Hi, we need a cap for the solvent bottles that feed liquid chromatographs: up to three tubes through it, plus a filtered one-way air inlet. The pump draws up to 300 mL/min. Air has to start coming in before the bottle is 10 kPa below the room, and vapour at up to 0.3 bar must stay inside. People change bottles all day, so the tubes mustn't twist while the cap goes on or off. Everything is done by bare hand, and no pull or push to strip it for cleaning should pass 60 N.

It goes on a 38-430 glass neck: thread 37.6 mm by 4.23 pitch, with 24 mm from the rim down to the shoulder. Tubes are 1/8 or 1/16 inch, and a tightened one must hold a 10 N tug. Labs have their own 1/4-28 flat-bottom fittings, so make the ports to that, and unused ports must close. Air is to be cleaned to 0.2 µm. The air side should take ordinary Luer lock ware (ISO 80369-7), at its intake too, so that the filter can be swapped every six months. Bottles stand close together under a shelf: no more than 52 mm across and 95 mm high, measured from the cap's bottom edge. It sees water, ethanol, methanol and acetonitrile at 4 to 40 °C. Whatever closes the neck gets autoclaved at 121 °C for 20 minutes; small fittings can come off first.

We'll make 5,000 a year in our own plastics shop, which moulds and machines. Two limits: our moulds can't form a thread whose pitch is over 0.3 of its diameter, and the lathe has no face-grooving tool.

# The design

**What the cap has to withstand**

Vapour at 0.3 bar over a seal 33 mm across pushes up with 0.03 × 855 = 26 N. A hand puts about 2,000 N mm on a cap this size, which clamps with roughly 2,000 / (0.2 × 37.6) = 270 N, so pressure doesn't set the thread. The harder demands are still tubes, solvent vapour and room for four fittings on a 38 mm neck.

**1. Turn the collar, not the tubes**

The rim sits 10 mm above the start of the collar's thread, so closing takes 10 / 4.23 = 2.4 turns. A one-piece cap would wind the tubes by that much. I split it: a collar carries the neck thread and a separate insert carries the ports. The collar's 3 mm lip pushes on the insert's flange and slides there.

The insert is PTFE, which slides easily and stands all four solvents. It can't be injection moulded, so it is turned from rod. At 5,000 a year that is acceptable. The collar is PP, which moulds well and melts well above 121 °C. The lip bears on about 200 mm² of flange, or 270 / 200 = 1.35 MPa, which is modest for PTFE.

**2. Hold the two together, but let them come apart**

The insert must lift off with the collar and come out for washing. A bead on a solid lip would have to stretch the lip about 2% all round, far beyond a hand's push. Instead three nubs stand on 0.8 mm strips, each freed by a slot. They overlap the insert's 28 mm bead by 0.3 a side. I estimate 12 N to bend each strip. With friction of 0.1, the 30° ramp gives 3 × 12 × tan 36° = 26 N going in, and the 45° ramp about 44 N coming out. There is 0.3 mm of axial play, so the collar spins freely.

**3. Seal the glass with a soft ring**

A bare PTFE face would creep under load, so a 26 x 2 O-ring sits in the insert's underside. The groove is 1.55 deep, and the flange lands on the rim at about 20% squeeze. FKM would swell in methanol and acetonitrile and go slack, so this ring and the adapter's are EPDM, which suits all four solvents and steam. The groove is only about 70% full, which leaves room for a little swelling. The groove is milled, because the lathe can't cut it.

**4. Four equal ports**

The flange is 34.8 mm, to pass inside the collar's thread. The lip needs a land on it, which leaves a 27.2 mm boss for the ports. On a 16.4 mm circle, neighbours are 11.6 mm apart, so 10 mm heads have 1.6 mm between them. All four ports are alike: 1/4-28, 8.4 deep with a flat floor, tapped to 7, with a 3.3 mm through hole. The air inlet uses one of them.

**5. Grip two tube sizes with one nut**

A ferrule's flat foot seals on the port floor. The nut's 7° cone closes the ferrule's 2.7° nose onto the tube. The nut is acetal, stiffer than the ferrule, and sits outside the seal. When finger-tight it has closed the nose by 0.3 on diameter (0.4 for 1/16 inch tube) and has 0.8 mm of travel left for scatter. Then it lands on the foot, so a 1/8 inch tube is narrowed but not crushed; flow through a tightened 1/16 inch one is to be tested.

The 1/8 inch ferrule has a 0.3 mm nose wall, which PP fills. The 1/16 inch one goes under the same nut, so its nose wall is 1.1 mm; it is PFA, soft enough to close. Spare ports take an ETFE plug with a solid nose.

**6. Lift the filter over the nuts**

A 25 mm filter disc needs a housing 27.2 mm across. Set low, it would hit the nuts 11.6 mm away. So the air parts stack: adapter, valve, filter. That puts the filter's underside 22 mm above the nuts, and its outer edge 21.8 mm from the cap's axis, inside the collar's 23. The valve sits below the filter, which keeps vapour off the membrane.

The adapter turns a port into a male Luer lock. Cutting the Luer taper into the PTFE would lose its wedge to creep. The adapter is PEEK, since a snapped cone would let flammable vapour out: a knock of 6 N at the filter, 35 mm up, puts 6 × 35 / 7.4 mm³ = 28 MPa on the cone. That is near PP's yield, while PEEK yields near 95 MPa. The adapter's nose lands on the port floor and stops its 5.5 x 2 O-ring at 20% squeeze.

The Luer collar is 8 mm across, so our moulds allow a pitch of 2.4 against the standard 2.5. Across a 3 mm lug that is about 0.03 mm of error, and lugs run.

**7. A valve that shuts without gravity**

The seat faces down, so a loose disc would fall open. A ball needs a spring, which would be one more piece in the vapour. I hang a rubber disc from its clamped rim on three curved arms, and the seat holds it 0.4 mm down. Vapour pressure then pushes it harder shut. The material is FFKM, since the arms are the spring and must not swell. In PTFE, some 70 times stiffer, these arms would not open. I estimate opening at 2.6 kPa.

The tightest bore is 2.2 mm: 5,000 mm³/s / 3.8 mm² = 1.3 m/s, which costs almost no pressure.

**Making the pieces**

- Collar: injection moulded, walls near 3 mm except the strips. A threaded sleeve unscrews round a fixed core, which meets the cavity at the nubs' crests.
- Insert: turned, then grooved from below, drilled and tapped from above.
- Nuts and plugs: two jaws form the thread; heads are cored.
- Ferrules: gated on a flat 0.3 mm deep, so the vestige clears the port wall.
- Adapter and filter base: a sleeve unscrews from the Luer collar, and small ribs resist its turning. The adapter's PEEK needs a hotter mould.
- Valve and filter halves: PP, ultrasonically welded. Spigots carry 0.2 mm of stock a side, and the seam faces are the stop.
- Valve disc: transfer moulded.
- Bought: both O-rings and the 25 mm, 0.2 µm PTFE membrane.

**Assembly**

1. Stretch the neck O-ring into the insert and snap the collar on.
2. Fit the small O-ring to the adapter and screw it in until the nose lands.
3. Lay the disc in the valve's inlet half, weld on the outlet half, test both ways, and lock it to the adapter.
4. Drop in the ferrules and start the nuts.
5. Heat-seal the membrane to the filter base, weld on the top, and lock the filter on.
6. Leak-test samples; pack three plugs and three small ferrules loose.

**Check against the brief**

- Size: met, 46 mm across of the 52 allowed and 83.5 high of 95.
- Shop limits: met, with nothing to spare on the steepest thread, 2.4 / 8 = 0.3; the groove is milled.
- Bare hands and filter swaps: to be tested; the valve must be held while the filter is turned, or it may unlock instead.
- Neck: met; the rim sits 22 mm above the bottom edge, so the shoulder is 2 mm clear.
- Tubes still while closing and opening: to be tested. The collar turns freely on the insert, but the ring's grip on the glass has to beat the lip's drag.
- Stripping under 60 N: estimated 44 N, to be tested.
- 10 N tug: missed for 1/16 inch tube, to be tested for 1/8. I estimate 33 N for 1/8 inch tube and 14 N for 1/16, but the small one could fall to 9.5 N with every size adverse. Its ferrule needs a thicker nose, sized by tugging tubes at those adverse sizes, since the friction in my estimate is a guess; that narrows the tube more, so the flow test must use it.
- Labs' own fittings: to be tested. The seal must reach 2.8 mm past the fitting's full thread, and a head over about 11 mm may foul the valve.
- Unused ports: three plugs for three tube ports. Each reaches the floor, 6.4 + 2 = 8.4 mm down; how tightly it seals there is to be tested at 0.3 bar.
- Opening below 10 kPa: to be tested, also at 4 °C where rubber stiffens.
- 300 mL/min: to be tested; the membrane's 4.15 cm² decides it.
- 0.2 µm: the bought membrane is rated for it; its rim seal is to be tested.
- Luer lock: standard lugs fit; a bought hub with a full thread may bind on the 2.4 pitch, to be tested.
- 0.3 bar: to be tested on a dummy neck.
- Solvents: not yet shown for every piece. The EPDM rings suit all four, though not oils or hexane, and so do the fluoropolymers and PEEK. Handbooks differ on PP in acetonitrile, so the PP ferrules and valve halves need a soak at 40 °C.
- Autoclave: to be tested on collar, insert and neck ring.

Weak spots, of which the first and third stay open and the others I accept:

- The air stack is no handle. With the adapter in PEEK, the valve's PP hub (16 mm³, 29 mm below the filter) gives first, at about 28 × 16 / 29 = 15 N, unless the adapter's thread in the soft PTFE tilts sooner. Either could let flammable vapour out; a knock test has to show that the weaker of the two is enough. The buyer has yet to say what knock that means; if it is over 15 N, the valve needs a stronger hub or a stay to the insert.
- The filter overhangs two tubes, which must lean out about 3.6 mm to pass it.
- The valve clears the nuts beside it by about 0.6 mm, so fingers are cramped there. If bare hands can't tighten those nuts, the valve must be slimmer.
- The valve disc can't be replaced.

The model below doesn't have the small ferrule's thicker nose yet. No cap should ship until that is sized and made, since it keeps a tube in place.

design.py (build123d, millimetres) builds the pieces and their assembly, and ends with product, the parts list, where each made piece names the folder of its shop programs. Its other words: bodies: what moves as one, the first standing still; joins: how the copies of a body hold; joints: a tree, each at 0 in the pose drawn; stops: copies that meet at the end of a range; order: each copy with the way it comes from, and how far; show: about six seconds of the product at work; beside: lies by the product; bends: pressed aside as the other moves; limbs: a latch, tab or flap that bends as part of its piece; yearly: how many are made in a year; spec: the ratings, loads, sizes and flows of such a product.

FILE: design.py
"""Solvent bottle cap for HPLC: 38-430 collar, three tube ports, air inlet valve and disc filter."""
from math import radians, tan

from build123d import *


DRAFT = 0.6
SLOPE = tan(radians(DRAFT))

# 38-430 cap thread
NECK_D, NECK_PITCH, NECK_THREAD_Z = 37.6, 4.23, 12
# 1/4-28 UNF flat-bottom port for 1/8 or 1/16 inch tube
UNF_D, UNF_PITCH = 6.35, 0.907
PORT_DEPTH, TAP_DEPTH, TAP_DRILL, PASSAGE_D = 8.4, 7, 5.5, 3.3
PORT_MOUTH = 6.9
NOSE_L = 2  # the tap stops 1.5 pitches above the floor, so whatever seals there is plain for this length
ENGAGED = PORT_DEPTH - NOSE_L
TIP_D, TIP_L = 5.3, 1.1  # a fitting's tapered tip clears the lead of the tap
# Luer lock, ISO 80369-7: 6% taper, two-start thread
LUER_TAPER, LUER_TIP, LUER_MOUTH, LUER_L, LUER_PROUD = 0.06, 3.95, 4.29, 7.8, 2.15
LOCK_D, LOCK_STARTS = 8, 2
LOCK_PITCH = 2.4  # of the two collars; 2.5 in the standard, but the moulds form 0.3 d at most: 0.03 of lead across a lug
LUG_D, LUG_W, LUG_T, LUG_RAMP = 7.78, 3, 1.2, 11
LUER_BORE, LUER_PRESS = 2.2, 0.03
LUER_WEDGE = (LUER_MOUTH - LUER_TIP + LUER_PRESS) / LUER_TAPER
LOCK_DEPTH = LUER_L - LUER_PROUD

# Collar
COLLAR_D, COLLAR_H, SKIRT_H, COLLAR_DRAFT = 46, 31, 10, 0.8
RIBS, RIB_W, RIB_H, GRIP_STEP, TOP_ROUND = 30, 1.0, 0.6, 0.7, 0.4
LIP_T, LIP_BORE, LIP_ROUND, LIP_LEAD_IN, SKIRT_BORE = 3, 28.3, 0.8, 0.3, 40
CEILING_Z = COLLAR_H - LIP_T
# Three nubs on slotted springs give 0.3 to the insert's bead: it goes in with about 25 N and out with 45 N
NUBS, NUB_D, NUB_SWEEP, NUB_LAND, RAMP_IN, RAMP_OUT = 3, 27.4, 16, 0.3, 30, 45
SPRING_T, SLOT_W, SLOT_SWEEP = 0.8, 1, 50
NUB_H = (LIP_BORE - NUB_D) / 2
NUB_Z = COLLAR_H - NUB_H / tan(radians(RAMP_OUT))

# Insert
BOSS_D, BOSS_PROUD, BOSS_ROUND = 27.2, 2.5, 0.8
BEAD_D, BEAD_PROUD, BEAD_LAND = 28, 0.15, 0.3
BEAD_RAMP, BEAD_BACK = ((BEAD_D - BOSS_D) / 2 / tan(radians(angle)) for angle in (RAMP_IN, RAMP_OUT))
JOURNAL_H = 1.3  # centres the insert in the lip, below the nubs
PORTS, PORT_CIRCLE = 4, 16.4
FLANGE_D, FLANGE_T, FLANGE_CHAMFER = 34.8, 6, 0.4  # passes the crests of the collar's thread
NECK_RING_D, NECK_RING_CORD = 26, 2
# The groove holds the ring stretched 5% and is 70% full, which leaves room to swell; the bottle's rim squeezes it 20%
GROOVE_D, GROOVE_W, GROOVE_DEPTH = 27.3, 2.8, 1.55
NECK_RING_FITTED = GROOVE_D - 0.1
INSERT_H = FLANGE_T + LIP_T + BOSS_PROUD
BEAD_Z = FLANGE_T + LIP_T + BEAD_PROUD

# Tube nut, ferrules and plug
HEAD_D, HEAD_H, SHANK_L, SHANK_PLAIN = 10, 10.8, ENGAGED + 5.3, 1.4
FLUTES, FLUTE_DEPTH, HEAD_ROUND, HEAD_UNDER_D, HEAD_CHAMFER = 36, 0.35, 0.5, 8.4, 0.45
HEAD_BORE, CONE_MOUTH, CONE_L = 5.6, 4.1, 3.2
# The nut's cone has closed the ferrule's nose by 0.3, and can take up more before the nut lands on the ferrule's foot
FERRULE_D, FERRULE_NOSE, FERRULE_CONE_L, TAKE_UP = 5.1, 3.8, 2.4, 0.8
NUT_TIP_L = 1.6  # clears the lead of the tap at full take-up
FERRULE_BORE, SMALL_FERRULE_BORE = 3.2, 1.6  # for 1/8 and 1/16 inch tube
FOOT_H, FERRULE_H = NOSE_L - TAKE_UP, NOSE_L + FERRULE_CONE_L
SMALL_FERRULE_H = 4.8  # its thicker nose meets the nut's cone earlier
GATE_FLAT_X = FERRULE_D / 2 - 0.3  # a flat on the foot keeps the gate's vestige off the port's wall

# Adapter: male Luer lock to 1/4-28
ADAPTER_D, ADAPTER_CHAMFER, SHOULDER_D, SHOULDER_H = 10, 0.4, 8.4, 1.2
ADAPTER_RIBS, ADAPTER_RIB_W, ADAPTER_RIB_H = 12, 0.8, 0.25
ADAPTER_RIB_Z = SHOULDER_H + ADAPTER_CHAMFER
ADAPTER_FLOOR = 3.1
PORT_RING_D, PORT_RING_CORD, PORT_RING_GAP = 5.5, 2, 1.6  # squeezed, it bulges to 10 across; drawn at its free size
RELIEF_D, RELIEF_L, RELIEF_RAMP = 5.6, 1.3, 0.4  # keeps the ring's crown well under the shoulder
ADAPTER_SHANK = PORT_DEPTH + PORT_RING_GAP  # the nose seals on the port's floor and stops the ring's squeeze at 20%

# Ultrasonic shear welds of valve and filter: the spigot is larger than its socket by this stock a side, which melts
WELD_STOCK, WELD_L = 0.2, 1
PILOT_TAPER = 0.3  # the spigot's tapered end leads it in and leaves room for the melt

# Air valve: two halves, alike outside, measured from their seam
VALVE_D, BARREL_L, STEP_D, STEP_H = 11.1, 7.7, 8.5, 1.3
HUB_D, VALVE_HALF_L = 5.9, 15.3
VALVE_RIBS, VALVE_FLATS = 6, 12
VALVE_RIB_W, VALVE_RIB_FLANK, VALVE_RIB_Z, VALVE_RIB_RAMP = 2.6, 30, 0.6, 0.7
ARROW_L, ARROW_W, ARROW_STEM, ARROW_RELIEF, ARROW_Z = 2.6, 2, 1, 0.2, 2.9
SPIGOT_D, SPIGOT_H, CHAMBER_D, CHAMBER_L = 9.4, 2.8, 7.6, 6.2
SEAT_D, SEAT_BORE, SEAT_PRELOAD = 3.2, 2.2, 0.4
RIM_D, RIM_SQUEEZE, DISC_D, DISC_T, DISC_OPEN = 9.2, 0.28, 4, 1.4, 25
ARMS, ARM_W, ARM_T, ARM_SWEEP = 3, 0.8, 0.8, 90  # the disc's springs: it opens at about 2.6 kPa
SOCKET_L, DISC_Z = SPIGOT_H + DISC_T - RIM_SQUEEZE, SPIGOT_H - RIM_SQUEEZE / 2

# Disc filter, measured from its seam
FILTER_D, BASE_T, TOP_T, FILTER_DRAFT, FILTER_CROWN = 27.2, 2.9, 1.2, 4, 0.5
PAD_D, PAD_H, OUTLET_D, INLET_D, INLET_TOP = 18.4, 0.3, 9.6, 6.2, 8.2
OUTLET_RIBS, OUTLET_RIB_W, OUTLET_RIB_H = 4, 0.7, 0.2
MEMBRANE_D, MEMBRANE_T, MEMBRANE_PINCH = 25, 0.16, 0.04
RECESS_D, RECESS_DEPTH, OPEN_D = 25.4, 1.8, 23  # seat for a 25 mm filter disc
RIDGE_W, RIDGE_H = 0.5, 0.25  # bears on the membrane's sealed rim and keeps the melt outside it
SUPPORTS, SUPPORT_PITCH, SUPPORT_W, SUPPORT_H, CHANNEL_W = 5, 1.9, 0.6, 0.4, 1.5

# Places in the product
INSERT_Z = CEILING_Z - FLANGE_T
DECK_Z = INSERT_Z + INSERT_H
NUT_Z = DECK_Z - ENGAGED
ADAPTER_Z = DECK_Z + PORT_RING_GAP
VALVE_Z = ADAPTER_Z + ADAPTER_FLOOR + LUER_L - LUER_WEDGE + VALVE_HALF_L
OUTLET_ROOT = BASE_T + PAD_H
FILTER_Z = VALVE_Z + VALVE_HALF_L - LUER_WEDGE + LUER_L + OUTLET_ROOT
PORT_R = PORT_CIRCLE / 2
TUBE_PORTS, AIR_PORT = [(-PORT_R, 0), (0, -PORT_R), (PORT_R, 0)], (0, PORT_R)
COLLAR_TURN, VALVE_TURN, FILTER_TURN, BASE_TURN = -1.5, -7, -27, 55
AT_VALVE = Pos(*AIR_PORT, VALVE_Z) * Rot(Z=VALVE_TURN)
AT_FILTER = Pos(*AIR_PORT, FILTER_Z) * Rot(Z=FILTER_TURN)
SPARES_X, PLUG_Y, SMALL_FERRULE_Y = (-12, 0, 12), 30, 40


def section(points, rounds=()):
    """Half section of a round piece from (radius, height) corners; rounds are (corner, fillet radius)."""
    with BuildSketch(Plane.XZ) as half:
        with BuildLine():
            Polyline(*points, close=True)
        make_face()
        for corner, radius in rounds:
            fillet(half.vertices().sort_by_distance((*corner, 0))[0], radius)
    return half.sketch


def grip_rib(crest_r, width, height, z, length, draft):
    """One rounded rib on +x that leans in with the wall's draft."""
    with BuildPart() as rib:
        for rise in (0, length):
            lean = rise * tan(radians(draft))
            crest, half = crest_r - lean, width / 2 - lean / 3
            root, foot = crest - 1.5 * height, half + 0.85 * height
            with BuildSketch(Plane.XY.offset(z + rise)):
                Polygon((root, -foot), (crest, -half), (crest, half), (root, foot), align=None)
        loft(ruled=True)
        fillet(rib.faces().sort_by(Axis.X)[-1].edges().sort_by(Axis.Z)[1:], 0.7 * height)
    return rib.part


def make_collar():
    slope = tan(radians(COLLAR_DRAFT))
    skirt_r = COLLAR_D / 2 - SKIRT_H * slope
    grip_r, grip_h = skirt_r - GRIP_STEP, COLLAR_H - SKIRT_H
    top_edge, mouth = (grip_r - grip_h * slope, COLLAR_H), (SKIRT_BORE / 2, 0)
    rib = grip_rib(grip_r + RIB_H, RIB_W, RIB_H, SKIRT_H, grip_h - TOP_ROUND, COLLAR_DRAFT)
    bore_r, nub_r, land_z = LIP_BORE / 2, NUB_D / 2, NUB_Z - NUB_LAND
    slot = CenterArc((0, 0), bore_r + SPRING_T + SLOT_W / 2, 90 - SLOT_SWEEP / 2, SLOT_SWEEP)
    with BuildPart() as nub:
        foot_z, back_r = land_z - NUB_H / tan(radians(RAMP_IN)), bore_r + SPRING_T / 2
        revolve(section([(bore_r, foot_z), (back_r, foot_z), (back_r, COLLAR_H), (bore_r, COLLAR_H),
                         (nub_r, NUB_Z), (nub_r, land_z)]), Axis.Z, NUB_SWEEP)
    with BuildPart() as collar:
        revolve(section([mouth, (COLLAR_D / 2, 0), (skirt_r, SKIRT_H), (grip_r, SKIRT_H), top_edge,
                         (bore_r, COLLAR_H), (bore_r, CEILING_Z + LIP_LEAD_IN), (bore_r + LIP_LEAD_IN, CEILING_Z),
                         (NECK_D / 2, CEILING_Z), (NECK_D / 2, NECK_THREAD_Z),
                         (SKIRT_BORE / 2 - SKIRT_H * slope, SKIRT_H - 1)],
                        [(top_edge, TOP_ROUND), (mouth, 0.6), ((NECK_D / 2, CEILING_Z), LIP_ROUND)]), Axis.Z)
        with PolarLocations(0, RIBS):
            add(rib)
        with BuildSketch(Plane.XY.offset(COLLAR_H)), PolarLocations(0, NUBS):
            SlotArc(slot, SLOT_W)
        extrude(amount=-LIP_T, mode=Mode.SUBTRACT)
        with PolarLocations(0, NUBS, 90 - NUB_SWEEP / 2):
            add(nub.part)
    return collar.part


def make_insert():
    boss_r, bead_r, flange_r = BOSS_D / 2, BEAD_D / 2, FLANGE_D / 2
    with BuildPart() as insert:
        revolve(section([(0, 0), (flange_r, 0), (flange_r, FLANGE_T - FLANGE_CHAMFER), (flange_r - FLANGE_CHAMFER, FLANGE_T),
                         (bead_r, FLANGE_T), (bead_r, FLANGE_T + JOURNAL_H), (boss_r, FLANGE_T + JOURNAL_H + BEAD_BACK),
                         (boss_r, BEAD_Z - BEAD_BACK), (bead_r, BEAD_Z), (bead_r, BEAD_Z + BEAD_LAND),
                         (boss_r, BEAD_Z + BEAD_LAND + BEAD_RAMP), (boss_r, INSERT_H), (0, INSERT_H)],
                        [((boss_r, INSERT_H), BOSS_ROUND)]), Axis.Z)
        with BuildSketch():  # O-ring groove
            Circle(GROOVE_D / 2 + GROOVE_W)
            Circle(GROOVE_D / 2, mode=Mode.SUBTRACT)
        extrude(amount=GROOVE_DEPTH, mode=Mode.SUBTRACT)
        with Locations((0, 0, INSERT_H)), PolarLocations(PORT_R, PORTS):
            CounterBoreHole(PASSAGE_D / 2, TAP_DRILL / 2, PORT_DEPTH)
            CounterSinkHole(UNF_D / 2, PORT_MOUTH / 2, TAP_DEPTH, 90)
    return insert.part


def fitting(end, tip_l=TIP_L):
    """Cored, fluted head on a 1/4-28 shank; end lists the corners from the foot of the bore round to the tip."""
    top, head_r, chamfer_z = SHANK_L + HEAD_H, HEAD_D / 2, SHANK_L + HEAD_CHAMFER
    top_edge, root = (head_r - HEAD_H * SLOPE, top), (UNF_D / 2, SHANK_L)
    with BuildPart() as flute:
        with BuildSketch(Plane.XY.offset(SHANK_L)), Locations((head_r, 0)):
            RegularPolygon(FLUTE_DEPTH, 4)
        extrude(amount=HEAD_H + 1, dir=(-SLOPE, 0, 1))
    with BuildPart() as body:
        revolve(section([*end, (TIP_D / 2, 0), (UNF_D / 2, tip_l), root, (HEAD_UNDER_D / 2, SHANK_L), (head_r, chamfer_z),
                         top_edge, (HEAD_BORE / 2, top), (HEAD_BORE / 2 - HEAD_H * SLOPE, SHANK_L + 2.5),
                         (PASSAGE_D / 2 + SHANK_L * SLOPE, SHANK_L + 1)], [(top_edge, HEAD_ROUND), (root, 0.4)]), Axis.Z)
        with PolarLocations(0, FLUTES):
            add(flute.part, mode=Mode.SUBTRACT)
    return body.part


def make_tube_nut():
    return fitting([(PASSAGE_D / 2, CONE_L), (CONE_MOUTH / 2, 0)], NUT_TIP_L)


def make_plug():
    """A nut closed by a solid nose, which seals on the floor of a spare port"""
    return fitting([(PASSAGE_D / 2, 0), (0, 0), (0, -NOSE_L), (FERRULE_D / 2, -NOSE_L)])


def make_ferrule(bore=FERRULE_BORE, height=FERRULE_H):
    with BuildPart() as ferrule:
        revolve(section([(bore / 2, 0), (FERRULE_D / 2, 0), (FERRULE_D / 2, FOOT_H), (CONE_MOUTH / 2, FOOT_H),
                         (FERRULE_NOSE / 2, height), (bore / 2, height)]), Axis.Z)
        split(bisect_by=Plane.YZ.offset(GATE_FLAT_X), keep=Keep.BOTTOM)
    return ferrule.part


def make_small_ferrule():
    return make_ferrule(SMALL_FERRULE_BORE, SMALL_FERRULE_H)


def male_luer(root, way):
    """Corners of a male Luer lock, from the collar's mouth round to the bore; way is +1 up or -1 down."""
    tip = root + way * LUER_L
    return [(LOCK_D / 2, root + way * LOCK_DEPTH), (LOCK_D / 2, root), ((LUER_TIP + LUER_TAPER * LUER_L) / 2, root),
            (LUER_TIP / 2, tip), (LUER_BORE / 2 + LUER_L * SLOPE, tip), (LUER_BORE / 2, root)]


def female_luer(mouth):
    """Corners of a female Luer taper that opens upward, from the mouth down."""
    return [(LUER_MOUTH / 2, mouth), ((LUER_MOUTH - LUER_TAPER * LUER_L) / 2, mouth - LUER_L)]


def luer_lugs(hub_d, mouth):
    """The two lugs of a female Luer lock; their undersides rise with the collar's thread."""
    half, thin = LUG_W / 2, LUG_T - LUG_W * tan(radians(LUG_RAMP))
    with BuildPart() as lugs:
        for side in (0, 180):
            with BuildSketch(Plane.XZ.rotated((0, 0, side))):
                Polygon((-half, mouth - LUG_T), (half, mouth - thin), (half, mouth), (-half, mouth), align=None)
            extrude(amount=LUG_D)
        Cylinder(LUG_D / 2, 3 * mouth, mode=Mode.INTERSECT)
        Cylinder(hub_d / 2, 3 * mouth, mode=Mode.SUBTRACT)
    return lugs.part


def weld_spigot(socket_d, length):
    """Corners of a spigot as moulded, from its end at -length up to the seam."""
    r = socket_d / 2
    return [(r - PILOT_TAPER, -length), (r, -WELD_L - WELD_STOCK / 2), (r + WELD_STOCK, WELD_STOCK / 2 - WELD_L), (r + WELD_STOCK, 0)]


def make_adapter():
    top, tip_z, root = ADAPTER_FLOOR + LOCK_DEPTH, NOSE_L - ADAPTER_SHANK, (RELIEF_D / 2, 0)
    grip_r, grip_h = ADAPTER_D / 2, top - ADAPTER_RIB_Z
    bore_r = LUER_BORE / 2 + (ADAPTER_SHANK + ADAPTER_FLOOR) * SLOPE
    rib = grip_rib(grip_r + ADAPTER_RIB_H, ADAPTER_RIB_W, ADAPTER_RIB_H, ADAPTER_RIB_Z, grip_h, DRAFT)
    with BuildPart() as adapter:
        revolve(section([(bore_r, -ADAPTER_SHANK), (FERRULE_D / 2, -ADAPTER_SHANK), (TIP_D / 2, tip_z), (UNF_D / 2, tip_z + TIP_L),
                         (UNF_D / 2, -RELIEF_L - RELIEF_RAMP), (RELIEF_D / 2, -RELIEF_L), root,
                         (SHOULDER_D / 2, 0), (SHOULDER_D / 2, SHOULDER_H), (grip_r - ADAPTER_CHAMFER, SHOULDER_H), (grip_r, ADAPTER_RIB_Z),
                         (grip_r - grip_h * SLOPE, top), *male_luer(ADAPTER_FLOOR, 1)], [(root, 0.5)]), Axis.Z)
        with PolarLocations(0, ADAPTER_RIBS):
            add(rib)
    return adapter.part


def valve_half(arrow_way):
    """Ribbed barrel with a female Luer lock on top; its raised flow arrow points up (+1) or down (-1)."""
    r, flat, step_top = VALVE_D / 2, VALVE_FLATS / 2, BARREL_L + STEP_H
    ramp_top = VALVE_RIB_Z + VALVE_RIB_RAMP
    step_edge, hub_root = (STEP_D / 2, step_top), (HUB_D / 2, step_top)
    roof_corner = (CHAMBER_D / 2 - CHAMBER_L * SLOPE, CHAMBER_L)
    lugs = luer_lugs(HUB_D, VALVE_HALF_L)
    with BuildPart() as rib:
        with BuildSketch(Plane.XY.offset(ramp_top)) as widest, Locations((0, 0.5 - flat)):
            Trapezoid(VALVE_RIB_W + 2 * tan(radians(VALVE_RIB_FLANK)), 1, 90 - VALVE_RIB_FLANK, rotation=180)
        extrude(amount=BARREL_L - ramp_top, taper=DRAFT)
        extrude(widest.sketch, amount=-VALVE_RIB_RAMP)
        chamfer(rib.edges().group_by(Axis.Z)[0].sort_by(Axis.Y)[0], VALVE_RIB_RAMP - 0.05)
    with BuildPart() as half:
        revolve(section([(CHAMBER_D / 2, 0), (r - 0.3, 0), (r, 0.15), (r - BARREL_L * SLOPE, BARREL_L), (STEP_D / 2, BARREL_L),
                         step_edge, hub_root, (HUB_D / 2, VALVE_HALF_L), *female_luer(VALVE_HALF_L),
                         (SEAT_BORE / 2, VALVE_HALF_L - LUER_L), (SEAT_BORE / 2, CHAMBER_L), roof_corner],
                        [(step_edge, 0.5), (hub_root, 0.6), (roof_corner, 0.5)]), Axis.Z)
        add(lugs)
        with PolarLocations(0, VALVE_RIBS):
            add(rib.part)
        with BuildSketch(Plane.XZ.offset(r)), Locations(Pos(0, ARROW_Z) * Rot(Z=90 * arrow_way)):
            tip, stem, barb = ARROW_L / 2, ARROW_STEM / 2, ARROW_W / 2
            neck = tip - barb
            Polygon((-tip, -stem), (neck, -stem), (neck, -barb), (tip, 0), (neck, barb), (neck, stem), (-tip, stem), align=None)
        extrude(amount=flat - r + ARROW_RELIEF)
    return half.part


def make_valve_inlet():
    shell = valve_half(-1)
    with BuildPart() as inlet:
        add(shell)
        with BuildSketch():  # socket for the disc's rim and the spigot
            Circle(SPIGOT_D / 2)
        extrude(amount=SOCKET_L, taper=DRAFT, mode=Mode.SUBTRACT)
        draw = CHAMBER_L * SLOPE
        seat = DISC_Z + DISC_T - SEAT_PRELOAD  # the flat seat holds the disc down against its arms
        revolve(section([(SEAT_BORE / 2 + draw, seat), (SEAT_D / 2, seat), (SEAT_D / 2 + 0.3, CHAMBER_L),
                         (SEAT_BORE / 2, CHAMBER_L)]), Axis.Z)
    return inlet.part


def make_valve_outlet():
    shell = valve_half(1)
    with BuildPart() as outlet:
        add(shell)
        revolve(section([(CHAMBER_D / 2, 0), (CHAMBER_D / 2, -SPIGOT_H),  # the spigot's end clamps the disc's rim
                         *weld_spigot(SPIGOT_D, SPIGOT_H)]), Axis.Z)
    return outlet.part


def make_valve_disc():
    """A sealing disc hung in its rim by three curved arms, which let it lift and lie level on the seat."""
    arm_r, link = (DISC_D + CHAMBER_D) / 4, (CHAMBER_D - DISC_D) / 4 + ARM_W / 4
    arm = CenterArc((0, 0), arm_r, 180, ARM_SWEEP)
    with BuildPart() as disc:
        with BuildSketch():
            Circle(RIM_D / 2)
            Circle(CHAMBER_D / 2, mode=Mode.SUBTRACT)
            Circle(DISC_D / 2)
        extrude(amount=DISC_T)
        with BuildSketch(Plane.XY.offset(DISC_T)):
            with PolarLocations(0, ARMS):
                SlotArc(arm, ARM_W)
            with PolarLocations(arm_r - link / 2, ARMS, 180):
                Rectangle(link, ARM_W)
            with PolarLocations(arm_r + link / 2, ARMS, 180 + ARM_SWEEP):
                Rectangle(link, ARM_W)
        extrude(amount=-ARM_T)
    return disc.part


def make_filter_base():
    floor, under = -RECESS_DEPTH - SUPPORT_H, -BASE_T
    edge = (FILTER_D / 2 - BASE_T * tan(radians(FILTER_DRAFT)), under)
    rib = Rot(X=180) * grip_rib(OUTLET_D / 2 + OUTLET_RIB_H, OUTLET_RIB_W, OUTLET_RIB_H, OUTLET_ROOT, LOCK_DEPTH, DRAFT)
    with BuildPart() as base:
        revolve(section([(LUER_BORE / 2, floor), (OPEN_D / 2, floor), (OPEN_D / 2, -RECESS_DEPTH), (RECESS_D / 2, -RECESS_DEPTH),
                         (RECESS_D / 2, 0), (FILTER_D / 2, 0), edge, (PAD_D / 2, under), (PAD_D / 2 - PAD_H, -OUTLET_ROOT),
                         (OUTLET_D / 2, -OUTLET_ROOT), (OUTLET_D / 2 - LOCK_DEPTH * SLOPE, -OUTLET_ROOT - LOCK_DEPTH),
                         *male_luer(-OUTLET_ROOT, -1)], [(edge, 0.5)]), Axis.Z)
        with PolarLocations(0, OUTLET_RIBS):
            add(rib)
        with BuildSketch(Plane.XY.offset(floor)):  # ring ribs under the membrane, crossed by four channels
            for ring in range(SUPPORTS, 0, -1):
                Circle(ring * SUPPORT_PITCH + SUPPORT_W)
                Circle(ring * SUPPORT_PITCH, mode=Mode.SUBTRACT)
            for angle in (0, 90):
                Rectangle(OPEN_D, CHANNEL_W, rotation=angle, mode=Mode.SUBTRACT)
        extrude(amount=SUPPORT_H)
    return base.part


def make_filter_top():
    pinch, ridge_r = MEMBRANE_T - MEMBRANE_PINCH - RECESS_DEPTH, OPEN_D / 2 + RIDGE_W
    edge = (FILTER_D / 2 - TOP_T * tan(radians(FILTER_DRAFT)), TOP_T)
    hub_root = (INLET_D / 2, TOP_T + FILTER_CROWN)
    lugs = luer_lugs(INLET_D, INLET_TOP)
    with BuildPart() as top:
        revolve(section([(OPEN_D / 2, pinch), (ridge_r, pinch), (ridge_r, pinch + RIDGE_H),
                         *weld_spigot(RECESS_D, -pinch - RIDGE_H), (FILTER_D / 2, 0), edge, hub_root,
                         (INLET_D / 2, INLET_TOP), *female_luer(INLET_TOP), (OPEN_D / 2, INLET_TOP - LUER_L - FILTER_CROWN)],
                        [(edge, 0.5), (hub_root, 0.3)]), Axis.Z)
        add(lugs)
    return top.part


def make_membrane():
    with BuildPart() as membrane:
        with BuildSketch():
            Circle(MEMBRANE_D / 2)
        extrude(amount=MEMBRANE_T)
    return membrane.part


def make_o_ring(bore, cord):
    with BuildPart() as ring:
        Torus((bore + cord) / 2, cord / 2)
    return ring.part


def thread(male, d, pitch, start, end, starts=1):
    return {"male": male, "d": d, "pitch": pitch, "starts": starts, "from": [0, 0, start], "to": [0, 0, end]}


COLLAR_THREADS = [thread(False, NECK_D, NECK_PITCH, NECK_THREAD_Z, CEILING_Z - LIP_ROUND)]
NUT_THREADS = [thread(True, UNF_D, UNF_PITCH, 0, SHANK_L - SHANK_PLAIN)]
ADAPTER_THREADS = [thread(True, UNF_D, UNF_PITCH, NOSE_L - ADAPTER_SHANK, -RELIEF_L),
                   thread(False, LOCK_D, LOCK_PITCH, ADAPTER_FLOOR + LOCK_DEPTH, ADAPTER_FLOOR, LOCK_STARTS)]
FILTER_THREADS = [thread(False, LOCK_D, LOCK_PITCH, -OUTLET_ROOT - LOCK_DEPTH, -OUTLET_ROOT, LOCK_STARTS)]
PORT_THREADS = [{"male": False, "d": UNF_D, "pitch": UNF_PITCH, "from": [*port, INSERT_H], "to": [*port, INSERT_H - TAP_DEPTH]}
                for port in [*TUBE_PORTS, AIR_PORT]]

if __name__ == "__main__":
    nut, ferrule, small_ferrule, plug = make_tube_nut(), make_ferrule(), make_small_ferrule(), make_plug()
    assembly = Compound(children=[
        Pos(0, 0, INSERT_Z) * make_insert(),  # Insert-1
        Rot(Z=COLLAR_TURN) * make_collar(),  # Collar-1
        Pos(0, 0, INSERT_Z + GROOVE_DEPTH - NECK_RING_CORD / 2) * make_o_ring(NECK_RING_FITTED, NECK_RING_CORD),  # Neck O-ring-1
        *[Pos(*port, DECK_Z - PORT_DEPTH) * ferrule for port in TUBE_PORTS],  # Ferrule
        *[Pos(*port, NUT_Z) * nut for port in TUBE_PORTS],  # Tube nut
        Pos(*AIR_PORT, DECK_Z + PORT_RING_GAP / 2) * make_o_ring(PORT_RING_D, PORT_RING_CORD),  # Adapter O-ring-1
        Pos(*AIR_PORT, ADAPTER_Z) * make_adapter(),  # Adapter-1
        AT_VALVE * Rot(Y=180) * make_valve_outlet(),  # Valve outlet-1
        AT_VALVE * Pos(Z=DISC_Z) * make_valve_disc(),  # Valve disc-1
        AT_VALVE * make_valve_inlet(),  # Valve inlet-1
        AT_FILTER * Rot(Z=BASE_TURN) * make_filter_base(),  # Filter base-1
        AT_FILTER * Pos(Z=-RECESS_DEPTH) * make_membrane(),  # Membrane-1
        AT_FILTER * make_filter_top(),  # Filter top-1
        *[Pos(x, PLUG_Y, SHANK_L + HEAD_H) * Rot(X=180) * plug for x in SPARES_X],  # Plug
        *[Pos(x, SMALL_FERRULE_Y) * small_ferrule for x in SPARES_X],  # Small ferrule
    ])

UP, DOWN = [0, 0, 1], [0, 0, -1]
LOCK_LEAD = LOCK_PITCH * LOCK_STARTS
FITTING_OUT = round(360 * ENGAGED / UNF_PITCH)  # degrees until a thread lets go
LOCK_OUT = round(360 * (LUER_WEDGE - LUER_PROUD) / LOCK_LEAD)
NOSE_MEETS = CONE_L * (CONE_MOUTH - FERRULE_NOSE) / (CONE_MOUTH - PASSAGE_D)
NUT_TAKES_UP = round(360 * TAKE_UP / UNF_PITCH)
NUT_SEATS = round(360 * (FERRULE_CONE_L + TAKE_UP - NOSE_MEETS) / UNF_PITCH)  # degrees from first touch to the ferrule's foot
RING_SEATS = round(360 * (PORT_RING_CORD - PORT_RING_GAP) / UNF_PITCH)
LOCK_SEATS = round(360 * LUER_PRESS / LUER_TAPER / LOCK_LEAD)
CAP_SEATS = round(360 * (NECK_RING_CORD - GROOVE_DEPTH) / NECK_PITCH)
CAP_ON = round(360 * (INSERT_Z - NECK_THREAD_Z) / NECK_PITCH)
NUTS = range(1, len(TUBE_PORTS) + 1)
SPARES = [f"{piece}-{n}" for piece in ("Plug", "Small ferrule") for n in NUTS]


def screw(name, on, port, z, lead, out, seat, take_up=0):
    """A fitting that is tight on its seat at 0, can be tightened by take_up degrees more, and unscrews upward."""
    return {"name": name, "type": "screw", "on": on, "moves": name, "at": [*port, z], "axis": UP, "pitch": lead,
            "range": [-take_up, out], "comes_out": True, "holds_by": seat}


SCREWS = [*[screw(f"nut {n}", "insert", port, DECK_Z, UNF_PITCH, FITTING_OUT, [f"Tube nut-{n}", f"Ferrule-{n}"], NUT_TAKES_UP)
            for n, port in zip(NUTS, TUBE_PORTS)],
          screw("adapter", "insert", AIR_PORT, DECK_Z, UNF_PITCH, FITTING_OUT, ["Adapter-1", "Insert-1"]),
          screw("valve", "adapter", AIR_PORT, VALVE_Z - VALVE_HALF_L, LOCK_LEAD, LOCK_OUT, ["Valve outlet-1", "Adapter-1"]),
          screw("filter", "valve", AIR_PORT, VALVE_Z + VALVE_HALF_L, LOCK_LEAD, LOCK_OUT, ["Filter base-1", "Valve inlet-1"])]
DISC_EDGE = Plane(AT_VALVE * Pos(-DISC_D / 2, 0, DISC_Z + DISC_T - ARM_T / 2))
VAPOUR_BAR = 0.3
COLLAR_GRIP = [COLLAR_D / 2 - GRIP_STEP, 0, (SKIRT_H + COLLAR_H) / 2]


def tighten(act, name, grip, at, hold, seating, torque, *seals):
    """A fitting runs in freely, then its torque (N mm) rises over the last degrees as it seats."""
    joint = next(joint for joint in SCREWS if joint["name"] == name)
    (end, out), seat = joint["range"], joint["holds_by"]
    return {"act": act, "joint": name, "from": out, "to": end, "grip": grip, "at": at, "hold": hold, "by": [*seals, seat],
            "curve": [[out, 2], [end + seating, 5], [end, torque]], "source": "angles worked, usual torque"}


product = {
    "name": "HPLC solvent bottle cap, three ports and air valve",
    "yearly": 5000,
    "pieces": {
        "Collar": {"folder": "collar", "material": "PP", "finish": "#f1efea plastic", "threads": COLLAR_THREADS},
        "Insert": {"folder": "insert", "material": "PTFE", "finish": "#f4f7f5 plastic", "threads": PORT_THREADS},
        "Tube nut": {"folder": "tube_nut", "material": "acetal (POM)", "finish": "#6cb836 plastic", "threads": NUT_THREADS},
        "Ferrule": {"folder": "ferrule", "material": "PP medical", "finish": "#ece8d8 plastic"},  # PP fills its thin nose
        "Small ferrule": {"folder": "small_ferrule", "material": "PFA", "finish": "#ece8d8 plastic"},  # soft, so its thick nose closes
        "Plug": {"folder": "plug", "material": "ETFE", "finish": "#ece8d8 plastic", "threads": NUT_THREADS},
        "Adapter": {"folder": "adapter", "material": "PEEK", "finish": "#b8a888 plastic", "threads": ADAPTER_THREADS},  # a knock on the filter could snap a PP cone
        "Valve outlet": {"folder": "valve_outlet", "material": "PP medical", "finish": "#9c9ca2 plastic"},
        "Valve inlet": {"folder": "valve_inlet", "material": "PP medical", "finish": "#9c9ca2 plastic"},
        "Valve disc": {"folder": "valve_disc", "material": "rubber FFKM", "finish": "black rubber"},  # its arms must not swell
        "Filter base": {"folder": "filter_base", "material": "PP medical", "finish": "clear", "threads": FILTER_THREADS},
        "Filter top": {"folder": "filter_top", "material": "PP medical", "finish": "clear"},
        "Membrane": {"bought": "PTFE filter membrane 25 mm, 0.2 um pores, on PP scrim", "material": "PTFE", "finish": "white plastic", "grams": 0.05},
        "Neck O-ring": {"bought": f"ORING {NECK_RING_D}x{NECK_RING_CORD}", "material": "rubber EPDM"},
        "Adapter O-ring": {"bought": f"ORING {PORT_RING_D}x{PORT_RING_CORD}", "material": "rubber EPDM"},
    },
    "beside": SPARES,
    "bodies": {
        "insert": ["Insert-1"],
        "collar": ["Collar-1"],
        **{f"nut {n}": [f"Tube nut-{n}"] for n in NUTS},
        "adapter": ["Adapter-1", "Adapter O-ring-1"],
        "valve": ["Valve outlet-1", "Valve disc-1", "Valve inlet-1"],
        "filter": ["Filter base-1", "Membrane-1", "Filter top-1"],
    },
    # The spigots are drawn as moulded, with their weld stock; each weld sinks until the seam's faces meet
    "joins": [["Valve inlet-1", "Valve outlet-1", "weld"], ["Filter top-1", "Filter base-1", "weld"],
              ["Membrane-1", "Filter base-1", "weld"],  # its scrim is heat-sealed to the land before the top goes on
              ["Collar-1", "Insert-1", "snap"],  # the nubs only keep the collar on, and leave it free to turn
              ["Neck O-ring-1", "Insert-1", "press"]],  # stretched onto the groove's inner wall
    "joints": [{"name": "collar", "type": "hinge", "on": "insert", "moves": "collar", "at": [0, 0, CEILING_Z], "axis": UP}, *SCREWS],
    "stops": [{"joint": joint["name"], "at": joint["range"][0], "between": joint["holds_by"]} for joint in SCREWS],
    "limbs": [{"name": "disc", "of": "Valve disc-1", "at": list(DISC_EDGE.origin), "axis": list(DISC_EDGE.y_dir), "range": [0, DISC_OPEN],
               "box": [[-DISC_D / 2, -DISC_D / 2, 0], [DISC_D / 2, DISC_D / 2, DISC_T]]}],
    "bends": [["Valve disc-1", "Valve inlet-1"]],
    "order": [
        {"put": ["Insert-1"]},
        {"put": ["Neck O-ring-1"], "from": DOWN, "travel": 10},
        {"put": ["Collar-1"], "from": UP, "travel": 40},
        {"group": "air port", "steps": [{"put": ["Adapter-1"]}, {"put": ["Adapter O-ring-1"], "from": DOWN, "travel": 10}]},
        {"put": ["@air port"], "from": UP, "travel": 30},
        {"group": "air valve", "steps": [{"put": ["Valve inlet-1"]}, {"put": ["Valve disc-1"], "from": DOWN, "travel": 10},
                                         {"put": ["Valve outlet-1"], "from": DOWN, "travel": 10}]},
        {"put": ["@air valve"], "from": UP, "travel": 20},
        {"put": [f"Ferrule-{n}" for n in NUTS], "from": UP, "travel": 50},
        {"put": [f"Tube nut-{n}" for n in NUTS], "from": UP, "travel": 50},
        {"group": "disc filter", "steps": [{"put": ["Filter base-1"]}, {"put": ["Membrane-1"], "from": UP, "travel": 10},
                                           {"put": ["Filter top-1"], "from": UP, "travel": 10}]},
        {"put": ["@disc filter"], "from": UP, "travel": 15},
        {"put": SPARES, "from": UP, "travel": 40},
    ],
    "show": [
        {"move": {"nut 2": 1440, "filter": LOCK_OUT}, "seconds": 1.5},
        {"move": {"nut 2": 0, "filter": 0}, "seconds": 1.5},
        {"move": {"collar": -720}, "seconds": 2},
        {"move": {"disc": DISC_OPEN}, "seconds": 0.5},
        {"move": {"disc": 0}, "seconds": 0.5},
    ],
    "spec": {
        "size": [COLLAR_D, COLLAR_D, FILTER_Z + INLET_TOP],
        # The two male Luer collars have a pitch of 2.4 for 2.5, in which standard lugs run
        "mates": [["Collar-1", "38-430 cap"], ["Insert-1", "1/4-28 port"], ["Tube nut-1", "1/4-28 fitting"],
                  ["Plug-1", "1/4-28 fitting"], ["Adapter-1", "1/4-28 fitting"], ["Adapter-1", "luer male lock"],
                  ["Valve outlet-1", "luer female lock"], ["Valve inlet-1", "luer female lock"],
                  ["Filter base-1", "luer male lock"], ["Filter base-1", "filter 25"], ["Filter top-1", "luer female lock"]],
        # The liquid runs in the user's tubes, and plugs close the spare ports; these pieces meet its vapour and splashes
        "wetted": ["Insert-1", "Neck O-ring-1", *[f"Ferrule-{n}" for n in NUTS], *SPARES,
                   "Adapter-1", "Adapter O-ring-1", "Valve outlet-1", "Valve disc-1", "Valve inlet-1"],
        "meets": ["water", "ethanol", "methanol", "acetonitrile"],
        "range_c": [4, 40],
        "bar": VAPOUR_BAR,
        # Air is drawn in at a few kPa; the pressure given is what the shut valve holds from the bottle's side
        "flows": [{"of": "air", "bar": VAPOUR_BAR, "in": [*AIR_PORT, FILTER_Z + INLET_TOP - 1], "out": [*AIR_PORT, INSERT_Z + 1],
                   "open": {"disc": DISC_OPEN}, "shut": {"disc": 0}}],
        "acts": [
            tighten("fitting nut of the air inlet", "adapter", "Adapter-1", [ADAPTER_D / 2, PORT_R, ADAPTER_Z + LOCK_DEPTH], "Insert-1",
                    RING_SEATS, 150, ["Adapter O-ring-1", "Insert-1"]),
            tighten("luer lock of the valve", "valve", "Valve inlet-1", [VALVE_D / 2, PORT_R, VALVE_Z + BARREL_L / 2], "Adapter-1", LOCK_SEATS, 100),
            tighten("luer lock of the filter", "filter", "Filter base-1", [FILTER_D / 2, PORT_R, FILTER_Z - 1], "Valve inlet-1", LOCK_SEATS, 100),
            {"act": "feed a tube through its slack nut", "mate": "PTFE tube 3.175 mm", "at": [*TUBE_PORTS[1], NUT_Z + SHANK_L + HEAD_H],
             "hold": "Tube nut-2", "by": ["tube rubbing in the ferrule"], "curve": [[0, 0], [20, 0.5], [200, 0.5]], "source": "estimated"},
            tighten("fitting nut", "nut 2", "Tube nut-2", [0, -PORT_R - HEAD_D / 2, NUT_Z + SHANK_L + HEAD_H / 2], "Insert-1", NUT_SEATS, 200),
            {"act": "plug a spare port", "mate": "1/4-28 port", "grip": "Plug-2", "at": [HEAD_D / 2, PLUG_Y, HEAD_H / 2], "hold": "Insert-1",
             "by": ["its nose on the port's floor"], "curve": [[0, 2], [FITTING_OUT - 40, 5], [FITTING_OUT, 150]], "source": "estimated"},
            {"act": "screw cap", "mate": "38-430 neck", "grip": "Collar-1", "at": COLLAR_GRIP,
             "by": [["Collar-1", "Insert-1"], ["Neck O-ring-1", "Insert-1"]],
             "curve": [[0, 10], [CAP_ON - CAP_SEATS, 30], [CAP_ON, 1500], [CAP_ON + 5, 2000]], "source": "worked"},
            {"act": "turn the free collar", "joint": "collar", "from": 0, "to": 360, "grip": "Collar-1", "at": COLLAR_GRIP,
             "hold": "Insert-1", "by": [["Collar-1", "Insert-1"]], "curve": [[0, 0.2], [360, 0.2]], "source": "worked"},
            {"act": "lift off the bottle", "mate": "38-430 neck", "grip": "Collar-1", "at": COLLAR_GRIP, "by": ["weight"],
             "curve": [[0, 0.37], [200, 0.37]], "source": "worked"},
        ],
    },
}
